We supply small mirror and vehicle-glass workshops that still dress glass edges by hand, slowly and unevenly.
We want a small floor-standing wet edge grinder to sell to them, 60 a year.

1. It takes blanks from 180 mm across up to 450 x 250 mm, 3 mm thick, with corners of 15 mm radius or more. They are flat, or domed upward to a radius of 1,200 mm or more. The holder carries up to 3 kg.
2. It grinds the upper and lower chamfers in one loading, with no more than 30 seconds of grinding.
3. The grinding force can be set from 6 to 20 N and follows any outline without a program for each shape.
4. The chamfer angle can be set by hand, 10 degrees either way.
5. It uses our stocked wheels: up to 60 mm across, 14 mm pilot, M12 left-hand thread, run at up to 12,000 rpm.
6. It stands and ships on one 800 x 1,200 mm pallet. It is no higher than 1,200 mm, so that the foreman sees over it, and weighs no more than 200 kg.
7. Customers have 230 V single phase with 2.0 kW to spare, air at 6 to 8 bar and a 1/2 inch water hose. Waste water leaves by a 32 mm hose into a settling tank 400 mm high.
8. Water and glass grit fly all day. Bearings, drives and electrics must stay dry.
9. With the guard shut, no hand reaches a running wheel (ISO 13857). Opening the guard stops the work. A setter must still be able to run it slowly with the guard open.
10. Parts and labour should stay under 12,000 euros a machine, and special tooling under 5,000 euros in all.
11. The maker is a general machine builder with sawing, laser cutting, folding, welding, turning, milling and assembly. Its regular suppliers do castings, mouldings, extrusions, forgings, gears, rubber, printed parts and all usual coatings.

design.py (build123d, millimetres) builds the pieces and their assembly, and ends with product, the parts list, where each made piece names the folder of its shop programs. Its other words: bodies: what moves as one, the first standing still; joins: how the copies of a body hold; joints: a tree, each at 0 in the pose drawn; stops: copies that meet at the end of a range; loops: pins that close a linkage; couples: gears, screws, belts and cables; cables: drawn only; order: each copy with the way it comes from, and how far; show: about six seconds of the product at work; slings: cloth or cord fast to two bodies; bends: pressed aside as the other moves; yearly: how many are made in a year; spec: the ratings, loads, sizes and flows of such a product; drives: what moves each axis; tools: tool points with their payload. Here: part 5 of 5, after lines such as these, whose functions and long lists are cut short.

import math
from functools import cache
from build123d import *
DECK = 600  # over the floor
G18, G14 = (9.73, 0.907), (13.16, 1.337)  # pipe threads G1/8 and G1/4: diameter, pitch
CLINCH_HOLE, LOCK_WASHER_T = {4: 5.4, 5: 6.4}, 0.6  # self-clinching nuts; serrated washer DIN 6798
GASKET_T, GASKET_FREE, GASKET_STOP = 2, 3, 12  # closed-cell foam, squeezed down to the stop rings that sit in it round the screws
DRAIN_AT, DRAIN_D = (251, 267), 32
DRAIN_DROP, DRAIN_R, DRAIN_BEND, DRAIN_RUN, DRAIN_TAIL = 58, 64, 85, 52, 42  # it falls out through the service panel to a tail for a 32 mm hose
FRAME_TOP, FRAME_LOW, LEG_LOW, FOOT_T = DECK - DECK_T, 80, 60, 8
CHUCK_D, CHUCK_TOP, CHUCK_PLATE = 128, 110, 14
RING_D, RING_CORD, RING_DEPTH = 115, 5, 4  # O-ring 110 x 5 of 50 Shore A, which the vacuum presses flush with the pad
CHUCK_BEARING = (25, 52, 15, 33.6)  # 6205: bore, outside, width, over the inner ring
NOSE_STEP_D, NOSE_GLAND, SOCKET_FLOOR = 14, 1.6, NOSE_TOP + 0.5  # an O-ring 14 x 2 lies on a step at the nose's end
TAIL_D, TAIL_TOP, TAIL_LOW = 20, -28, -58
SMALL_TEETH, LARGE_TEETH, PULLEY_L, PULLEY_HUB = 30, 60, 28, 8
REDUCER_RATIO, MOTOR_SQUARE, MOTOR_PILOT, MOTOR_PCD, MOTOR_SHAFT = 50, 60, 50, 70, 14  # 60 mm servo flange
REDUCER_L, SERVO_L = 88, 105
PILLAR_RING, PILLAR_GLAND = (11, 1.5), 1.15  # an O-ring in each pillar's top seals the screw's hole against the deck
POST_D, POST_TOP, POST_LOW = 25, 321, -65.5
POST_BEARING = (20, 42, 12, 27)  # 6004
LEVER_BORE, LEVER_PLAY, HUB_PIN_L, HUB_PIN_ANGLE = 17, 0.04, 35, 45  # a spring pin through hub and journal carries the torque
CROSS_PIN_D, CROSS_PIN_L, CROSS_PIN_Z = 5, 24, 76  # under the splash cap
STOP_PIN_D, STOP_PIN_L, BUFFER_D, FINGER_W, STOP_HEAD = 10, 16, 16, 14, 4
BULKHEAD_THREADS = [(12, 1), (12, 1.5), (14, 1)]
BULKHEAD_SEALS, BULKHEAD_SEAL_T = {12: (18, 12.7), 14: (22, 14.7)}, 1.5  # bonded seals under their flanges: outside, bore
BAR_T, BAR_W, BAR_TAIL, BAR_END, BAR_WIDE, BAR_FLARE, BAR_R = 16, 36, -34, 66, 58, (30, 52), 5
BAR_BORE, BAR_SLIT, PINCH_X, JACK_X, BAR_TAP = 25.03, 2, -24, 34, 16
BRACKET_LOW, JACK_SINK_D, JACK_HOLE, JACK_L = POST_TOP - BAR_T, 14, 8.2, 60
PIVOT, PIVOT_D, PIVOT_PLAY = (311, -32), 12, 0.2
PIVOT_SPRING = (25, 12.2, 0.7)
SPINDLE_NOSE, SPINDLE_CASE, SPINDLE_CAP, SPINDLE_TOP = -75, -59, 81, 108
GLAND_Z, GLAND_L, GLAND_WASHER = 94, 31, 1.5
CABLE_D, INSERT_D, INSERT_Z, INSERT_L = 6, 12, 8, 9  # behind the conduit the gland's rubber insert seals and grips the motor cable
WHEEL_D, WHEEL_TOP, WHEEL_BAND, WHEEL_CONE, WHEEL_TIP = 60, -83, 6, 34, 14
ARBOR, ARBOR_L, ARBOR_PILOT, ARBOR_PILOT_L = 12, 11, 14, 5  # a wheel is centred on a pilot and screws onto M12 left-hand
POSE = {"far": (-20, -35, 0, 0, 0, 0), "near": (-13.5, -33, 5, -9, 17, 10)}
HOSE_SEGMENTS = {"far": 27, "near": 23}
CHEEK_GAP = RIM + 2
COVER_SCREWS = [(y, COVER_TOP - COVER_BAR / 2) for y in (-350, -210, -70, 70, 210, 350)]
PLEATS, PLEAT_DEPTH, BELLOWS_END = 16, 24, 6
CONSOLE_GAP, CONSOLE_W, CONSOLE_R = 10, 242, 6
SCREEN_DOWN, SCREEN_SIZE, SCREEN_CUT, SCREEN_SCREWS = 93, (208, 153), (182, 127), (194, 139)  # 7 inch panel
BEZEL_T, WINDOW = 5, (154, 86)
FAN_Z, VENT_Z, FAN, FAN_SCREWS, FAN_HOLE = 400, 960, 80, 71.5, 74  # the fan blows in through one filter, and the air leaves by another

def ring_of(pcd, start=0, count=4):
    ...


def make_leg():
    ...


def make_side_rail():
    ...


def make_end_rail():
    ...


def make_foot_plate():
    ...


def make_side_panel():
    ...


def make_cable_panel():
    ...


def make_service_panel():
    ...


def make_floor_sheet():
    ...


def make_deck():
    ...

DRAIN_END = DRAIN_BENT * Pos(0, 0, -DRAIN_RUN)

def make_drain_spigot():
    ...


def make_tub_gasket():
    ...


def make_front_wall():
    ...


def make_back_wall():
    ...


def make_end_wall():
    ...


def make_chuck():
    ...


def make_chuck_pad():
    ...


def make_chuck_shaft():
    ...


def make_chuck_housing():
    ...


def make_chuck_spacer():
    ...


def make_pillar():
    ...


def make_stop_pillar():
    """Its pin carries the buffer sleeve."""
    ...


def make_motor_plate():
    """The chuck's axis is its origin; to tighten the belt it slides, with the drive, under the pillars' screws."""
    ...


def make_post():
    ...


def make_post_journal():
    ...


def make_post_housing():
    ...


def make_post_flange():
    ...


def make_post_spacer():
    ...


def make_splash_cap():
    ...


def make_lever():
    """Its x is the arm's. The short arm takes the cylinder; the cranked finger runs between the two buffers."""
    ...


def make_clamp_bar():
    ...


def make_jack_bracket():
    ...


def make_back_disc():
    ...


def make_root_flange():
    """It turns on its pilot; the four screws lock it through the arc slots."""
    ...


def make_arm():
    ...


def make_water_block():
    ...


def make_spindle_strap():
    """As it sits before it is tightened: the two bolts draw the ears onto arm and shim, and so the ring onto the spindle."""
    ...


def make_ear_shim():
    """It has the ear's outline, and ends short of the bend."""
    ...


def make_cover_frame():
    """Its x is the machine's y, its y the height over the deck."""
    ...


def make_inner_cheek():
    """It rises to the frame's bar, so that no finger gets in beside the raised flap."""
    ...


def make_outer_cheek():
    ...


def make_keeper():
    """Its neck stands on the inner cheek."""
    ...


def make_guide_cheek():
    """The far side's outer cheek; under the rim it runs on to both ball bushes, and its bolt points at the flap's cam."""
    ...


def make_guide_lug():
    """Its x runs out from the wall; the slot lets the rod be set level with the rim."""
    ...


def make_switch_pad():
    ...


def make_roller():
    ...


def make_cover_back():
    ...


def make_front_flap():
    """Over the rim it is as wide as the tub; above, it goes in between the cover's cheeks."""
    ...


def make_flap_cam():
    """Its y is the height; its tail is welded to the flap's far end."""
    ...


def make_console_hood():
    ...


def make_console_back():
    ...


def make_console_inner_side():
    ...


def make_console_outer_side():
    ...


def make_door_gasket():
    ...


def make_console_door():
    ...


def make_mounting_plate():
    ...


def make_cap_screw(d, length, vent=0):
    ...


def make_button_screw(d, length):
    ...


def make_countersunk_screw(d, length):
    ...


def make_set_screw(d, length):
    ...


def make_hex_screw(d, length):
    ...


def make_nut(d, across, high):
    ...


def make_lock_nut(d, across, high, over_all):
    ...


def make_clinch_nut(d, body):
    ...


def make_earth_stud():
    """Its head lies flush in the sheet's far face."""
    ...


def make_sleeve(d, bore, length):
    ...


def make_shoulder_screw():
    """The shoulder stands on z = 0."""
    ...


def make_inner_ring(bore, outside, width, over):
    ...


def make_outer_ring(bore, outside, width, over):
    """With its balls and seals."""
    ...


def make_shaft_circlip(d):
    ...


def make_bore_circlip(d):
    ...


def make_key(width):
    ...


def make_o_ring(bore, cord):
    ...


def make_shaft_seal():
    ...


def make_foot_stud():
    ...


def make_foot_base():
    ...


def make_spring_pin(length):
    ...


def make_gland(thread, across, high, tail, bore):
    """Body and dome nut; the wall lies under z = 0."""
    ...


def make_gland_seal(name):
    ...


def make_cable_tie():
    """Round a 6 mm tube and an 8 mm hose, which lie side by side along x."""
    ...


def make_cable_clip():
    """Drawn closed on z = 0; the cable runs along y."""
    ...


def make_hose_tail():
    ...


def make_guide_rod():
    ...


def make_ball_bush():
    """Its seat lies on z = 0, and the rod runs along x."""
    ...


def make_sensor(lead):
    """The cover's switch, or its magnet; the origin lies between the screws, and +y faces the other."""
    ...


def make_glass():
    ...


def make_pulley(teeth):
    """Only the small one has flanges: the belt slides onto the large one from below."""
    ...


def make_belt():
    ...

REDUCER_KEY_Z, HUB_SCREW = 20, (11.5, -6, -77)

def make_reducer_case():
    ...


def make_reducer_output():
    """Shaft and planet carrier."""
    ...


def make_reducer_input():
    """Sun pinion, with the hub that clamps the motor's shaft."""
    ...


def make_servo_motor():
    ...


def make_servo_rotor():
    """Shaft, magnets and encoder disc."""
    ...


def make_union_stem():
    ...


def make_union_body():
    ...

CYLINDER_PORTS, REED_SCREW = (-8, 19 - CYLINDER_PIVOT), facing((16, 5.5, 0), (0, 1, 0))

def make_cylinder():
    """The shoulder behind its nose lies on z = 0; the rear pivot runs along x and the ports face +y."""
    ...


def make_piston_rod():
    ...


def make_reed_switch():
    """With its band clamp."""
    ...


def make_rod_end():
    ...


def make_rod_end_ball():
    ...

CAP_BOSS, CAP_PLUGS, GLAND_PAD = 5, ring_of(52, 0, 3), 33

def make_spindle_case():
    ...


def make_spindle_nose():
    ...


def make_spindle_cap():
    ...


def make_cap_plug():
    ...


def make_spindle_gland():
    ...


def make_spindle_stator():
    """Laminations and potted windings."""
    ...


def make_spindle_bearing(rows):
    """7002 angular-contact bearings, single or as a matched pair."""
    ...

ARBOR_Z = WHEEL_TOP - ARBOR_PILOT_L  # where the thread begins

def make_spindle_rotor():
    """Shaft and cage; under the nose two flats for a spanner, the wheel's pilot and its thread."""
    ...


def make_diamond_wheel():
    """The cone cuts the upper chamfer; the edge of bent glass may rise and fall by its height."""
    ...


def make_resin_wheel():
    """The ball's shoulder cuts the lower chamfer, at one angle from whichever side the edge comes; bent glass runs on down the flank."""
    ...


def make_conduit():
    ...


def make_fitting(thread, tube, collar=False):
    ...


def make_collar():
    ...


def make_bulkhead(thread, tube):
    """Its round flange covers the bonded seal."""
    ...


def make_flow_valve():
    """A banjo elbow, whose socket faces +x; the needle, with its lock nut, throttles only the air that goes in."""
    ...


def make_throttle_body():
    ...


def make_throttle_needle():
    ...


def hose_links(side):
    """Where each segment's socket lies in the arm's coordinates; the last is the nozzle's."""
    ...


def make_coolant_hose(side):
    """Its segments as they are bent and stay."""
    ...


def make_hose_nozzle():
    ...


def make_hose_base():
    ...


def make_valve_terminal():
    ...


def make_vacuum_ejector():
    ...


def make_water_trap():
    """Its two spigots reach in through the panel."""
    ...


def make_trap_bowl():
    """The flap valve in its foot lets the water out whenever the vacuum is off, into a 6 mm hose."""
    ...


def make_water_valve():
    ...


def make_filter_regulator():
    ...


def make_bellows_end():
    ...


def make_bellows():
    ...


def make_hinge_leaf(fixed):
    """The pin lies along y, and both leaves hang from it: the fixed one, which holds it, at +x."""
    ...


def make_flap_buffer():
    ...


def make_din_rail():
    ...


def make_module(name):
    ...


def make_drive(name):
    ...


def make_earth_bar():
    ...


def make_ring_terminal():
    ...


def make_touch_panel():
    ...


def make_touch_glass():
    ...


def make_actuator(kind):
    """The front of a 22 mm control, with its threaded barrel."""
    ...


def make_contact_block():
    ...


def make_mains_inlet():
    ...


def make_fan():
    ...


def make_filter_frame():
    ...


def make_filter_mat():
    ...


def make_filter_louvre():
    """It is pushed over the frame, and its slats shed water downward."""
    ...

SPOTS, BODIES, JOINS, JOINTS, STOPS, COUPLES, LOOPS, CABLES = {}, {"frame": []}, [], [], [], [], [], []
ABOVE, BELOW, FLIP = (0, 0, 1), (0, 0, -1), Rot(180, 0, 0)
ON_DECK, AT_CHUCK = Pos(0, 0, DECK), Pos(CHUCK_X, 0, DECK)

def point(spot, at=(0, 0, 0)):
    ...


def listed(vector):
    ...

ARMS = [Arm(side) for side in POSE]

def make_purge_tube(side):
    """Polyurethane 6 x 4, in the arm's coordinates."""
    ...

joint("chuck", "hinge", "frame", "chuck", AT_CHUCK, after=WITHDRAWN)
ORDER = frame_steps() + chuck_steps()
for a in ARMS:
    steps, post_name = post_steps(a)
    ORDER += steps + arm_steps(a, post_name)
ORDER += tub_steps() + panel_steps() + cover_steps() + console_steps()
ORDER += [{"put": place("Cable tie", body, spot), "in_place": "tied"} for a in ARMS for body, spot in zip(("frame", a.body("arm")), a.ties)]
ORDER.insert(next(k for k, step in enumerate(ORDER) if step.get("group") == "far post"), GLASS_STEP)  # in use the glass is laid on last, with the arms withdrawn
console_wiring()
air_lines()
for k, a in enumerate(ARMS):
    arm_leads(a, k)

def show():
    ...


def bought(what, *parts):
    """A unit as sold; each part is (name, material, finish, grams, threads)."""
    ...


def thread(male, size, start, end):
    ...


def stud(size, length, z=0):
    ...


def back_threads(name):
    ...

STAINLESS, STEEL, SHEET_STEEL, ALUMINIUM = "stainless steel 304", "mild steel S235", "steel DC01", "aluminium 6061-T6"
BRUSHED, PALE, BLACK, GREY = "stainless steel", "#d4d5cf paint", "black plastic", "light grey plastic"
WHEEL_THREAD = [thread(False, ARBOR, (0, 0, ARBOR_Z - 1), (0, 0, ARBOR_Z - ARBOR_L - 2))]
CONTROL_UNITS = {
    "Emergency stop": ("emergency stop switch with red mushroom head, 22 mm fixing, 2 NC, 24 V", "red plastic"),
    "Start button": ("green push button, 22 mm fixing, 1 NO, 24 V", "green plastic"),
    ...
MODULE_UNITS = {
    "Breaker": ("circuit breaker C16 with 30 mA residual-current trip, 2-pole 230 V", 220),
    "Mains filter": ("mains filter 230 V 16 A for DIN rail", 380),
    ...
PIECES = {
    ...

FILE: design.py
    "Cable clip": {"bought": "nylon P-clip 6 mm, 10 wide, M4, black", "material": "PA6", "finish": BLACK, "grams": 0.65, "flexible": True},
    **bought("timing pulley HTD 5M, 30 teeth, 15 mm belt, bore 14, keyway", ("Motor pulley", ALUMINIUM, "aluminium", 95, [thread(False, 5, (0, 7, 4), (0, 16.5, 4))])),
    **bought("timing pulley HTD 5M, 60 teeth, 15 mm belt, bore 20, keyway", ("Chuck pulley", ALUMINIUM, "aluminium", 380, [thread(False, 6, (0, 10, 4), (0, 25, 4))])),
    "Timing belt": {"bought": "timing belt round-tooth 5 mm, 15 wide, endless, 450 long, 90 teeth", "material": "rubber", "finish": "black rubber", "grams": 23, "flexible": True},
    **bought(
        "planetary reducer 60 mm, 50:1, 36 N m",
        ("Reducer case", "steel", "aluminium", 800, [thread(False, 5, (x, y, z), (x, y, z + dz)) for x, y in ring_of(MOTOR_PCD, 45) for z, dz in ((0, -12), (-REDUCER_L, 12))]),
        ("Reducer output", "steel", "steel", 300),
        ("Reducer input", "steel", "steel", 100, [thread(False, 4, (HUB_SCREW[0], 0.75, HUB_SCREW[2]), (HUB_SCREW[0], 13, HUB_SCREW[2]))]),
    ),
    **bought("AC servo motor 60 mm, 230 V 200 W, 0.64 N m, 17-bit encoder", ("Servo motor", "steel", "black paint", 750), ("Servo rotor", "steel", "steel", 300)),
    **bought("rotary union G1/8 for vacuum, 6 mm tube, with torque fork", ("Union stem", STAINLESS, BRUSHED, 25, stud(G18, 7, 7)), ("Union body", "brass", "nickel", 120)),
    **bought(
        "round air cylinder 20 x 100, 188 N at 6 bar, with reed switch 24 V",
        ("Cylinder", STAINLESS, "aluminium", 172, [thread(False, G18, (0, 13.5, z), (0, 7.5, z)) for z in CYLINDER_PORTS]),
        ("Piston rod", STAINLESS, "chrome", 85, stud(8, 20, 44)),
        ("Reed switch", "PA6", BLACK, 10, [thread(False, 4, (16, -0.75, 0), (16, -5.5, 0))]),
    ),
    **bought("female rod end M8, right-hand, bore 8, 10 kN", ("Rod end", "zinc steel", "zinc steel", 33, [thread(False, 8, (0, 0, -36), (0, 0, -20))]), ("Rod end ball", "bearing steel", "chrome", 10)),
    **bought(
        "stainless spindle motor 65 mm, 220 V 600 W, 12000 rpm, nose with 14 mm pilot and M12 left-hand thread, air purge, IP68 gland for 6 mm cable and conduit",
        ("Spindle case", STAINLESS, BRUSHED, 1250),
        ("Spindle nose", ALUMINIUM, "#1b1b1d paint", 150),
        ("Spindle cap", ALUMINIUM, "#1b1b1d paint", 220, [thread(False, 5, (0, 0, SPINDLE_TOP + CAP_BOSS), (0, 0, SPINDLE_TOP - 3))]),
        ("Spindle stator", "electrical steel", "copper", 950),
        ("Spindle rotor", "stainless steel 420", "steel", 500, stud(ARBOR, ARBOR_L, ARBOR_Z)),
        ("Front bearings", "bearing steel", "steel", 60),
        ("Rear bearing", "bearing steel", "steel", 30),
        ("Cap plug", "PA6", "white plastic", 0.2),
        ("Gland washer", STAINLESS, BRUSHED, 4),
        ("Spindle gland", "PA6", BLACK, 10),
        ("Gland insert", "rubber NBR", "black rubber", 1),
    ),
    **bought("bronze-bond diamond chamfering cone 60 x 40 on an aluminium core, 230 mesh, M12 left-hand", ("Diamond wheel", ALUMINIUM, "#8a6a58 paint", 210, WHEEL_THREAD)),
    **bought("white resin-bond diamond wheel 56 mm with a ball shoulder R20, 325 mesh, M12 left-hand", ("Resin wheel", ALUMINIUM, "white plastic", 170, WHEEL_THREAD)),
    **bought("nickel-plated push-in connector G1/8 for 6 mm tube", ("Fitting G1-8 x 6", "brass", "nickel", 12, stud(G18, 5))),
    **bought("nickel-plated push-in connector G1/8 for 8 mm tube", ("Fitting G1-8 x 8", "brass", "nickel", 14, stud(G18, 5))),
    **bought("one-way flow control valve, meter-in, banjo elbow G1/8 for 6 mm tube, fine needle for low speed", ("Flow valve", "brass", "nickel", 22, stud(G18, 5))),
    **bought("nickel-plated push-in connector M5 for 6 mm tube", ("Purge fitting", "brass", "nickel", 10, stud(5, 5)), ("Purge collar", "acetal (POM)", "#2f6fd0 plastic", 0.3)),
    **bought("bulkhead union M12 x 1 for 6 mm tube", ("Air bulkhead", "brass", "nickel", 35, stud(BULKHEAD_THREADS[0], 12))),
    **bought("brass cable gland M12 x 1.5, long thread, cable 3 to 6.5 mm, IP68", ("Cable bulkhead", "brass", "nickel", 35, stud(BULKHEAD_THREADS[1], 12))),
    **bought("bulkhead union M14 x 1 for 8 mm tube", ("Water bulkhead", "brass", "nickel", 45, stud(BULKHEAD_THREADS[2], 12))),
    **bought("inline throttle valve for 6 mm tube", ("Throttle body", "PBT", BLACK, 12), ("Throttle needle", "brass", "nickel", 6), ("Throttle collar", "acetal (POM)", "#7fa8d8 plastic", 0.3)),
    **bought("ball and socket coolant hose 1/4 inch with G1/4 base and round nozzle", ("Hose base", "acetal (POM)", "orange plastic", 3, stud(G14, 8)), *[(f"{side.title()} coolant hose", "acetal (POM)", "#1f3fc8 plastic", 1.5 * n) for side, n in HOSE_SEGMENTS.items()], ("Hose nozzle", "acetal (POM)", "#f0701e plastic", 2)),
    **{f"{side.title()} purge tube": {"bought": "polyurethane air tube 6 x 4", "material": "TPU", "finish": "white plastic", "grams": 4, "flexible": True} for side in POSE},
    "Conduit": {"bought": "corrugated conduit 11 mm, polyamide", "material": "PA6", "finish": BLACK, "grams": 3, "flexible": True},
    **bought("pleated splash cover 730 x 100, coated fabric, 600 open", ("Bellows", "fabric", "#1c1c1e fabric", 1100), ("Bellows end", "PVC", BLACK, 210, [thread(False, 5, (0, y, z), (BELLOWS_END, y, z)) for y, z in COVER_SCREWS])),
    **bought("air filter regulator G1/4 with gauge and shut-off, 10 bar", ("Filter regulator", "zinc", "dark grey paint", 320, back_threads("Filter regulator"))),
    **bought("valve terminal 24 V 10 W: two dual-pressure 5/2 valves with exhaust throttles and a supply of their own, two proportional and two hand regulators 0 to 5 bar, two 3/2 valves, pressure switch", ("Valve terminal", ALUMINIUM, "aluminium", 1900, back_threads("Valve terminal"))),
    **bought("vacuum ejector -85 kPa with valve and vacuum switch, 24 V 2 W", ("Vacuum ejector", "PBT", GREY, 160, back_threads("Vacuum ejector"))),
    **bought("vacuum water trap with a clear 150 ml bowl and automatic drain", ("Water trap", "PC", GREY, 230, back_threads("Water trap")), ("Trap bowl", "PC", "clear", 55)),
    **bought("water solenoid valve with flow switch, two outlets, 24 V 6 W", ("Water valve", "brass", "brass", 620, back_threads("Water valve"))),
    **bought("top-hat rail EN 60715, 35 x 7.5 x 400", ("DIN rail", "zinc steel", "zinc steel", 140)),
    **{name: {"bought": what, "material": "PC V0", "finish": GREY, "grams": grams} for name, (what, grams) in MODULE_UNITS.items()},
    **bought("servo drive 230 V 200 W with quick stop, safe torque off and safely limited speed", ("Servo drive", "PC V0", "dark grey plastic", 850)),
    **bought("frequency inverter 230 V 750 W, 0 to 400 Hz, with DC braking, safe torque off and safely limited speed", ("Inverter", "PC V0", "dark grey plastic", 1000)),
    **bought("brass earth bar, eight ways", ("Earth bar", "brass", "brass", 120)),
    **bought("ring terminal M5 for 2.5 mm2", ("Ring terminal", "copper", "tin", 1)),
    **bought(
        "7 inch touch panel 24 V 7 W",
        ("Touch panel", "PC", "#4b5b76 plastic", 600, [thread(False, 4, (x, y, 0), (x, y, BEZEL_T - 0.5)) for x in (-SCREEN_SCREWS[0] / 2, SCREEN_SCREWS[0] / 2) for y in (-SCREEN_SCREWS[1] / 2, SCREEN_SCREWS[1] / 2)]),
        ("Touch glass", "glass", "#b8e4f2 plastic", 40),
    ),
    **bought("mains inlet 230 V 16 A, 3-pole, M32", ("Mains inlet", "PA6 V0", "blue plastic", 45, stud((32, 1.5), 12)), ("Mains inlet nut", "PA6", BLACK, 6, [thread(False, (32, 1.5), (0, 0, 0), (0, 0, 6))])),
    **bought("axial fan 80 x 80 x 25, 24 V 2 W, 64 m3/h", ("Fan", "PBT", BLACK, 85, [thread(False, 4, (x, y, 0), (x, y, 25)) for x, y in ring_of(FAN_SCREWS * math.sqrt(2), 45)])),
}
PIECES["Clamp bar"]["threads"] = [thread(False, 8, (JACK_X, 0, 0), (JACK_X, 0, BAR_T))]
for name, (what, colour) in CONTROL_UNITS.items():
    PIECES |= bought(what, (name, "PA6", colour, 25, stud((22, 1.5), 13)), (name + " nut", "PA6", GREY, 4, [thread(False, (22, 1.5), (0, 0, 0), (0, 0, 6))]), (name + " contacts", "PA6 V0", GREY, 30))


FLOWS = [{"of": "air", "bar": 0.8, "in": listed(point(AT_CHUCK, (0, 0, TAIL_LOW + 10))), "out": listed(point(AT_CHUCK, (0, 0, CHUCK_TOP - 2))), "bore": 2.5}]
FLOWS += [{"of": "water", "bar": 2, "in": listed(point(a.inlet, (0, 0, 8))), "out": listed(point(a.arm * hose_links(a.side)[-1], (0, 0, 20))), "bore": 2.5} for a in ARMS]

FLOWS.append({"of": "water", "bar": 0.02, "in": [*DRAIN_AT, DECK - 4], "out": listed(point(Pos(*DRAIN_AT, FRAME_TOP) * DRAIN_END, (0, 0, 4 - DRAIN_TAIL))), "bore": 25})
LOADS = [{"on": "Spindle strap-1", "newtons": 200, "way": list(BELOW), "at": listed(point(ARMS[0].spindle))}]  # a hand leaning on a head


def copies(piece, shape):
    return [spot * shape for spot in SPOTS[piece]]


if __name__ == "__main__":
    assembly = Compound(children=[
        *copies("Leg", make_leg()),  # Leg
        *copies("End rail", make_end_rail()),  # End rail
        *copies("Side rail", make_side_rail()),  # Side rail
        *copies("Foot plate", make_foot_plate()),  # Foot plate
        *copies("Foot stud", make_foot_stud()),  # Foot stud
        *copies("Foot base", make_foot_base()),  # Foot base
        *copies("Nut M12", make_nut(12, 18, 10.8)),  # Nut M12
        *copies("Deck", make_deck()),  # Deck
        *copies("Drain spigot", make_drain_spigot()),  # Drain spigot
        *copies("Hose tail", make_hose_tail()),  # Hose tail
        *copies("Countersunk screw M6x16", make_countersunk_screw(6, 16)),  # Countersunk screw M6x16
        *copies("Chuck housing", make_chuck_housing()),  # Chuck housing
        *copies("Chuck shaft", make_chuck_shaft()),  # Chuck shaft
        *copies("Shaft seal", make_shaft_seal()),  # Shaft seal
        *copies("Bearing 6205 inner ring", make_inner_ring(*CHUCK_BEARING)),  # Bearing 6205 inner ring
        *copies("Bearing 6205 outer ring", make_outer_ring(*CHUCK_BEARING)),  # Bearing 6205 outer ring
        *copies("Chuck spacer", make_chuck_spacer()),  # Chuck spacer
        *copies("Shaft circlip 25", make_shaft_circlip(25)),  # Shaft circlip 25
        *copies("Bore circlip 52", make_bore_circlip(52)),  # Bore circlip 52
        *copies("Cap screw M6x16", make_cap_screw(6, 16)),  # Cap screw M6x16
        *copies("Key 6x6x20", make_key(6)),  # Key 6x6x20
        *copies("Chuck pulley", make_pulley(LARGE_TEETH)),  # Chuck pulley
        *copies("Set screw M6x12", make_set_screw(6, 12)),  # Set screw M6x12
        *copies("Pillar", make_pillar()),  # Pillar
        *copies("Countersunk screw M6x20", make_countersunk_screw(6, 20)),  # Countersunk screw M6x20
        *copies("Pillar ring", make_o_ring(*PILLAR_RING)),  # Pillar ring
        *copies("Reducer case", make_reducer_case()),  # Reducer case
        *copies("Reducer output", make_reducer_output()),  # Reducer output
        *copies("Reducer input", make_reducer_input()),  # Reducer input
        *copies("Servo motor", make_servo_motor()),  # Servo motor
        *copies("Servo rotor", make_servo_rotor()),  # Servo rotor
        *copies("Motor plate", make_motor_plate()),  # Motor plate
        *copies("Cap screw M5x16", make_cap_screw(5, 16)),  # Cap screw M5x16
        *copies("Cap screw M4x16", make_cap_screw(4, 16)),  # Cap screw M4x16
        *copies("Key 5x5x20", make_key(5)),  # Key 5x5x20
        *copies("Motor pulley", make_pulley(SMALL_TEETH)),  # Motor pulley
        *copies("Set screw M5x8", make_set_screw(5, 8)),  # Set screw M5x8
        *copies("Lock washer", make_sleeve(10, 5.3, LOCK_WASHER_T)),  # Lock washer
        *copies("Ring terminal", make_ring_terminal()),  # Ring terminal
        *copies("Button screw M5x8", make_button_screw(5, 8)),  # Button screw M5x8
        *copies("Timing belt", make_belt()),  # Timing belt
        *copies("Washer M6", make_sleeve(12, 6.4, 1.6)),  # Washer M6
        *copies("Union stem", make_union_stem()),  # Union stem
        *copies("Union body", make_union_body()),  # Union body
        *copies("Button screw M5x10", make_button_screw(5, 10)),  # Button screw M5x10
        *copies("Nose ring", make_o_ring(NOSE_STEP_D, 2)),  # Nose ring
        *copies("Chuck", make_chuck()),  # Chuck
        *copies("Vented screw", make_cap_screw(8, 20, vent=3)),  # Vented screw
        *copies("Face ring", make_o_ring(RING_D - RING_CORD, RING_CORD)),  # Face ring
        *copies("Chuck pad", make_chuck_pad()),  # Chuck pad
        *copies("Glass", make_glass()),  # Glass
        *copies("Post housing", make_post_housing()),  # Post housing
        *copies("Post flange", make_post_flange()),  # Post flange
        *copies("Post", make_post()),  # Post
        *copies("Post journal", make_post_journal()),  # Post journal
        *copies("Spring pin", make_spring_pin(CROSS_PIN_L)),  # Spring pin
        *copies("Bearing 6004 inner ring", make_inner_ring(*POST_BEARING)),  # Bearing 6004 inner ring
        *copies("Bearing 6004 outer ring", make_outer_ring(*POST_BEARING)),  # Bearing 6004 outer ring
        *copies("Post spacer", make_post_spacer()),  # Post spacer
        *copies("Shaft circlip 20", make_shaft_circlip(20)),  # Shaft circlip 20
        *copies("Bore circlip 42", make_bore_circlip(42)),  # Bore circlip 42
        *copies("Cap screw M6x12", make_cap_screw(6, 12)),  # Cap screw M6x12
        *copies("Splash cap", make_splash_cap()),  # Splash cap
        *copies("Cap ring", make_o_ring(POST_D, 1.5)),  # Cap ring
        *copies("Set screw M5x16", make_set_screw(5, 16)),  # Set screw M5x16
        *copies("Bonded seal M12", make_sleeve(*BULKHEAD_SEALS[12], BULKHEAD_SEAL_T)),  # Bonded seal M12
        *copies("Bonded seal M14", make_sleeve(*BULKHEAD_SEALS[14], BULKHEAD_SEAL_T)),  # Bonded seal M14
        *copies("Air bulkhead", make_bulkhead(12, 6)),  # Air bulkhead
        *copies("Cable bulkhead", make_bulkhead(12, 6)),  # Cable bulkhead
        *copies("Water bulkhead", make_bulkhead(14, 8)),  # Water bulkhead
        *copies("Lever", make_lever()),  # Lever
        *copies("Hex screw M6x25", make_hex_screw(6, 25)),  # Hex screw M6x25
        *copies("Hex screw M6x40", make_hex_screw(6, 40)),  # Hex screw M6x40
        *copies("Thin nut M6", make_nut(6, 10, 3)),  # Thin nut M6
        *copies("Hub pin", make_spring_pin(HUB_PIN_L)),  # Hub pin
        *copies("Stop pillar", make_stop_pillar()),  # Stop pillar
        *copies("Countersunk screw M8x20", make_countersunk_screw(8, 20)),  # Countersunk screw M8x20
        *copies("Buffer", make_sleeve(BUFFER_D, STOP_PIN_D + 0.05, STOP_PIN_L - 2)),  # Buffer
        *copies("Cylinder", make_cylinder()),  # Cylinder
        *copies("Piston rod", make_piston_rod()),  # Piston rod
        *copies("Reed switch", make_reed_switch()),  # Reed switch
        *copies("Button screw M4x10", make_button_screw(4, 10)),  # Button screw M4x10
        *copies("Fitting G1-8 x 6", make_fitting(G18[0], 6)),  # Fitting G1-8 x 6
        *copies("Flow valve", make_flow_valve()),  # Flow valve
        *copies("Thin nut M8", make_nut(8, 13, 4)),  # Thin nut M8
        *copies("Rod end", make_rod_end()),  # Rod end
        *copies("Rod end ball", make_rod_end_ball()),  # Rod end ball
        *copies("Washer M8", make_sleeve(16, 8.4, 1.6)),  # Washer M8
        *copies("Shoulder screw", make_shoulder_screw()),  # Shoulder screw
        *copies("Cap screw M8x25", make_cap_screw(8, 25)),  # Cap screw M8x25
        *copies("Spindle case", make_spindle_case()),  # Spindle case
        *copies("Spindle nose", make_spindle_nose()),  # Spindle nose
        *copies("Spindle cap", make_spindle_cap()),  # Spindle cap
        *copies("Spindle stator", make_spindle_stator()),  # Spindle stator
        *copies("Spindle rotor", make_spindle_rotor()),  # Spindle rotor
        *copies("Front bearings", make_spindle_bearing(2)),  # Front bearings
        *copies("Rear bearing", make_spindle_bearing(1)),  # Rear bearing
        *copies("Cap plug", make_cap_plug()),  # Cap plug
        *copies("Gland washer", make_sleeve(27, 16.2, GLAND_WASHER)),  # Gland washer
        *copies("Spindle gland", make_spindle_gland()),  # Spindle gland
        *copies("Gland insert", make_sleeve(INSERT_D, CABLE_D, INSERT_L)),  # Gland insert
        *copies("Spindle strap", make_spindle_strap()),  # Spindle strap
        *copies("Ear shim", make_ear_shim()),  # Ear shim
        *copies("Conduit", make_conduit()),  # Conduit
        *copies("Purge fitting", make_fitting(5, 6, collar=True)),  # Purge fitting
        *copies("Purge collar", make_collar()),  # Purge collar
        *copies("Diamond wheel", make_diamond_wheel()),  # Diamond wheel
        *copies("Arm", make_arm()),  # Arm
        *copies("Root flange", make_root_flange()),  # Root flange
        *copies("Countersunk screw M5x20", make_countersunk_screw(5, 20)),  # Countersunk screw M5x20
        *copies("Back disc", make_back_disc()),  # Back disc
        *copies("Clamp bar", make_clamp_bar()),  # Clamp bar
        *copies("Cap screw M6x25", make_cap_screw(6, 25)),  # Cap screw M6x25
        *copies("Head bolt", make_hex_screw(PIVOT_D, 30)),  # Head bolt
        *copies("Lock nut M12", make_lock_nut(12, 18, 10.8, 14.4)),  # Lock nut M12
        *copies("Disc spring", make_sleeve(*PIVOT_SPRING)),  # Disc spring
        *copies("Lock nut M8", make_lock_nut(8, 13, 6.8, 9.2)),  # Lock nut M8
        *copies("Hose base", make_hose_base()),  # Hose base
        *copies("Far coolant hose", make_coolant_hose("far")),  # Far coolant hose
        *copies("Hose nozzle", make_hose_nozzle()),  # Hose nozzle
        *copies("Water block", make_water_block()),  # Water block
        *copies("Fitting G1-8 x 8", make_fitting(G18[0], 8)),  # Fitting G1-8 x 8
        *copies("Cable clip", make_cable_clip()),  # Cable clip
        *copies("Washer M4", make_sleeve(9, 4.3, 0.8)),  # Washer M4
        *copies("Cap screw M4x20", make_cap_screw(4, 20)),  # Cap screw M4x20
        *copies("Cap screw M6x35", make_cap_screw(6, 35)),  # Cap screw M6x35
        *copies("Far purge tube", make_purge_tube("far")),  # Far purge tube
        *copies("Throttle body", make_throttle_body()),  # Throttle body
        *copies("Throttle needle", make_throttle_needle()),  # Throttle needle
        *copies("Throttle collar", make_collar()),  # Throttle collar
        *copies("Jack bracket", make_jack_bracket()),  # Jack bracket
        *copies("Jack screw", make_cap_screw(8, JACK_L)),  # Jack screw
        *copies("Set screw M6x6", make_set_screw(6, 6)),  # Set screw M6x6
        *copies("Near coolant hose", make_coolant_hose("near")),  # Near coolant hose
        *copies("Resin wheel", make_resin_wheel()),  # Resin wheel
        *copies("Near purge tube", make_purge_tube("near")),  # Near purge tube
        *copies("Tub gasket", make_tub_gasket()),  # Tub gasket
        *copies("Stop ring", make_sleeve(GASKET_STOP, 6.4, GASKET_T)),  # Stop ring
        *copies("End wall", make_end_wall()),  # End wall
        *copies("Back wall", make_back_wall()),  # Back wall
        *copies("Front wall", make_front_wall()),  # Front wall
        *copies("Guide lug", make_guide_lug()),  # Guide lug
        *copies("Switch pad", make_switch_pad()),  # Switch pad
        *copies("Front flap", make_front_flap()),  # Front flap
        *copies("Flap cam", make_flap_cam()),  # Flap cam
        *copies("Hinge fixed leaf", make_hinge_leaf(fixed=True)),  # Hinge fixed leaf
        *copies("Hinge moving leaf", make_hinge_leaf(fixed=False)),  # Hinge moving leaf
        *copies("Flap buffer", make_flap_buffer()),  # Flap buffer
        *copies("Hardened clinch nut M5", make_clinch_nut(5, 8.7)),  # Hardened clinch nut M5
        *copies("Clinch nut M5", make_clinch_nut(5, 8.7)),  # Clinch nut M5
        *copies("Bonded seal", make_sleeve(11, 6.7, 1)),  # Bonded seal
        *copies("Cap screw M6x20", make_cap_screw(6, 20)),  # Cap screw M6x20
        *copies("Floor sheet", make_floor_sheet()),  # Floor sheet
        *copies("Button screw M6x12", make_button_screw(6, 12)),  # Button screw M6x12
        *copies("Cable panel", make_cable_panel()),  # Cable panel
        *copies("Side panel", make_side_panel()),  # Side panel
        *copies("Service panel", make_service_panel()),  # Service panel
        *copies("Filter regulator", make_filter_regulator()),  # Filter regulator
        *copies("Valve terminal", make_valve_terminal()),  # Valve terminal
        *copies("Vacuum ejector", make_vacuum_ejector()),  # Vacuum ejector
        *copies("Water trap", make_water_trap()),  # Water trap
        *copies("Trap bowl", make_trap_bowl()),  # Trap bowl
        *copies("Water valve", make_water_valve()),  # Water valve
        *copies("Switch gland", make_gland(12, 15, 20, 8, 4.2)),  # Switch gland
        *copies("Switch gland nut", make_nut(12, 17, 5)),  # Switch gland nut
        *copies("Cover back", make_cover_back()),  # Cover back
        *copies("Bellows", make_bellows()),  # Bellows
        *copies("Bellows end", make_bellows_end()),  # Bellows end
        *copies("Cover frame", make_cover_frame()),  # Cover frame
        *copies("Inner cheek", make_inner_cheek()),  # Inner cheek
        *copies("Outer cheek", make_outer_cheek()),  # Outer cheek
        *copies("Guide cheek", make_guide_cheek()),  # Guide cheek
        *copies("Keeper", make_keeper()),  # Keeper
        *copies("Roller", make_roller()),  # Roller
        *copies("Roller sleeve", make_sleeve(10, 6.2, CHEEK_GAP)),  # Roller sleeve
        *copies("Button screw M6x40", make_button_screw(6, 40)),  # Button screw M6x40
        *copies("Guide rod", make_guide_rod()),  # Guide rod
        *copies("Ball bush", make_ball_bush()),  # Ball bush
        *copies("Cap screw M4x30", make_cap_screw(4, 30)),  # Cap screw M4x30
        *copies("Button screw M6x16", make_button_screw(6, 16)),  # Button screw M6x16
        *copies("Cover magnet", make_sensor(lead=False)),  # Cover magnet
        *copies("Cover switch", make_sensor(lead=True)),  # Cover switch
        *copies("Button screw M4x16", make_button_screw(4, 16)),  # Button screw M4x16
        *copies("Console hood", make_console_hood()),  # Console hood
        *copies("Console back", make_console_back()),  # Console back
        *copies("Console inner side", make_console_inner_side()),  # Console inner side
        *copies("Console outer side", make_console_outer_side()),  # Console outer side
        *copies("Earth stud", make_earth_stud()),  # Earth stud
        *copies("Touch panel", make_touch_panel()),  # Touch panel
        *copies("Touch glass", make_touch_glass()),  # Touch glass
        *copies("Button screw M4x6", make_button_screw(4, 6)),  # Button screw M4x6
        *copies("Emergency stop", make_actuator("stop")),  # Emergency stop
        *copies("Emergency stop nut", make_nut(22, 26, 6)),  # Emergency stop nut
        *copies("Emergency stop contacts", make_contact_block()),  # Emergency stop contacts
        *copies("Start button", make_actuator("push")),  # Start button
        *copies("Start button nut", make_nut(22, 26, 6)),  # Start button nut
        *copies("Start button contacts", make_contact_block()),  # Start button contacts
        *copies("Stop button", make_actuator("push")),  # Stop button
        *copies("Stop button nut", make_nut(22, 26, 6)),  # Stop button nut
        *copies("Stop button contacts", make_contact_block()),  # Stop button contacts
        *copies("Set-up switch", make_actuator("key")),  # Set-up switch
        *copies("Set-up switch nut", make_nut(22, 26, 6)),  # Set-up switch nut
        *copies("Set-up switch contacts", make_contact_block()),  # Set-up switch contacts
        *copies("Enabling switch", make_actuator("enable")),  # Enabling switch
        *copies("Enabling switch nut", make_nut(22, 26, 6)),  # Enabling switch nut
        *copies("Enabling switch contacts", make_contact_block()),  # Enabling switch contacts
        *copies("Isolator", make_actuator("turn")),  # Isolator
        *copies("Isolator nut", make_nut(22, 26, 6)),  # Isolator nut
        *copies("Isolator contacts", make_contact_block()),  # Isolator contacts
        *copies("Mains inlet", make_mains_inlet()),  # Mains inlet
        *copies("Mains inlet nut", make_nut(32, 38, 6)),  # Mains inlet nut
        *copies("Fan", make_fan()),  # Fan
        *copies("Filter frame", make_filter_frame()),  # Filter frame
        *copies("Filter mat", make_filter_mat()),  # Filter mat
        *copies("Filter louvre", make_filter_louvre()),  # Filter louvre
        *copies("Cable gland", make_gland(32, 36, 28, 15, 23)),  # Cable gland
        *copies("Cable gland nut", make_nut(32, 38, 6)),  # Cable gland nut
        *copies("Servo cable seal", make_gland_seal("Servo")),  # Servo cable seal
        *copies("Spindle cable seal", make_gland_seal("Spindle")),  # Spindle cable seal
        *copies("Signal cable seal", make_gland_seal("Signal")),  # Signal cable seal
        *copies("Nut M5", make_nut(5, 8, 4.7)),  # Nut M5
        *copies("Spacer", make_sleeve(14, 6.4, CONSOLE_GAP)),  # Spacer
        *copies("Mounting plate", make_mounting_plate()),  # Mounting plate
        *copies("Clinch nut M4", make_clinch_nut(4, 7.9)),  # Clinch nut M4
        *copies("DIN rail", make_din_rail()),  # DIN rail
        *copies("Breaker", make_module("Breaker")),  # Breaker
        *copies("Mains filter", make_module("Mains filter")),  # Mains filter
        *copies("Stop relay", make_module("Stop relay")),  # Stop relay
        *copies("Contactor", make_module("Contactor")),  # Contactor
        *copies("Power supply", make_module("Power supply")),  # Power supply
        *copies("Safety relay", make_module("Safety relay")),  # Safety relay
        *copies("Controller", make_module("Controller")),  # Controller
        *copies("Servo drive", make_drive("Servo drive")),  # Servo drive
        *copies("Inverter", make_drive("Inverter")),  # Inverter
        *copies("Earth bar", make_earth_bar()),  # Earth bar
        *copies("Console door", make_console_door()),  # Console door
        *copies("Door gasket", make_door_gasket()),  # Door gasket
        *copies("Cable tie", make_cable_tie()),  # Cable tie
    ])

product = {
    "name": "Wet swing-arm glass edge grinder",
    "yearly": 60,
    "pieces": PIECES,
    "bodies": BODIES,
    "joins": JOINS,
    "joints": JOINTS,
    "stops": STOPS,
    "loops": LOOPS,
    "couples": COUPLES,
    "slings": [["Bellows-1", "frame", "cover"]],
    "bends": [[f"{side.title()} purge tube-1", f"{side.title()} coolant hose-1"] for side in POSE],
    "drives": [
        # 0.64 N m x 100 is more than the belt bears: the servo drive limits the torque
        # The speed is set on the screen to suit the glass: the arms follow corners of R15 up to about 4 rpm, round blanks up to 10
        # At -80 kPa ring and pad grip wet glass with 8 to 12 N m. The PLC reads the servo's torque and lowers the arms' pressure where the
        #   wheels climb a corner, so that it stays under 6 N m either way; at 7 N m, or a vacuum under 75 kPa, it stops and withdraws them
        {"joint": "chuck", "by": ["Servo motor-1", "Servo rotor-1"], "rated": 12, "peak": 25, "speed": 60},
        # 157 N (pushing, 5 bar) on a lever of 57 to 80 mm; 0.8 to 3.2 bar give 5 to 20 N at the wheel. It goes in at 0.8 bar, against its exhaust throttle
        # It withdraws at 2 bar (53 N) through the flow valve, set to 0.9 l/min: 54 degrees/s and 0.26 J at most at the buffer, also from an empty cylinder
        *[{"joint": a.body("swing"), "by": [f"Cylinder-{k}", f"Piston rod-{k}"], "rated": 8.9, "peak": 12, "speed": 60} for k, a in enumerate(ARMS, 1)],
        *[{"joint": a.body("spindle"), "by": [f"Spindle stator-{k}", f"Spindle rotor-{k}"], "rated": 0.47, "peak": 0.7, "speed": 72000} for k, a in enumerate(ARMS, 1)],
    ],
    "tools": [
        {"on": "Chuck-1", "at": listed(point(AT_CHUCK, (0, 0, CHUCK_TOP))), "payload_kg": 3},
        *[{"on": f"Spindle rotor-{k}", "at": listed(point(a.spindle, (0, 0, WHEEL_TOP))), "payload_kg": 0.3} for k, a in enumerate(ARMS, 1)],
    ],
    # 230 V, 16 A: inlet, isolator, breaker, filter; then the 24 V supply, and through the contactor the three drives (8.5 A together).
    #   servo drive 1.5 A: chuck motor by the orange cable, its encoder by the green one
    #   two inverters, 3.5 A each: the spindle motors by the black cables through the middle bulkheads
    # 24 V, 2.5 A: stop relay, safety relay, PLC, and from the PLC the touch panel, start and stop buttons, fan, valve terminal with its regulators
    #   and pressure switch, ejector with its vacuum switch, water valve with its flow switch, and both reed switches (grey cables).
    # The safety relay reads the cover's switch, the set-up key, the enabling switch and the stop relay (yellow cables, two channels each).
    #   When the cover opens the arm valves lose their supply, spring back and withdraw the arms (12 N at most at a head), the inverters brake
    #   the spindles and the servo drive stops the chuck; 2 s later safe torque off cuts all three. Their mains and the vacuum stay on.
    #   At set-up the key bridges the cover's switch only in series with the enabling switch, held at its middle position, and selects safely
    #   limited speed: chuck 2 rpm, spindles 1000 rpm. Letting go, or pressing it through, stops all as an open cover does, without the PLC.
    # The stop relay reads the emergency stop. It trips the safety relay at once, and 2 s later drops the contactor, which nothing else switches.
    # No axis has a holding brake. Green wires earth the console, its door and, through the motor plate, deck and tub;
    #   four more earth the filter, and through it the 24 V supply, and the three drives, on which the motors' earth cores end.
    # Air, 6 to 8 bar: filter regulator, valve terminal; from it both cylinders, both spindles' purge and the ejector,
    #   which draws through trap, rotary union and shaft from the chuck's face. Water: valve, bulkheads, blocks, nozzles.
    "cables": CABLES,
    "order": ORDER,
    "show": show(),
    "spec": {"size": [700, 1050, 1080], "grams": 170000, "volts": 230, "watts": 2000, "flows": FLOWS, "loads": LOADS},
}
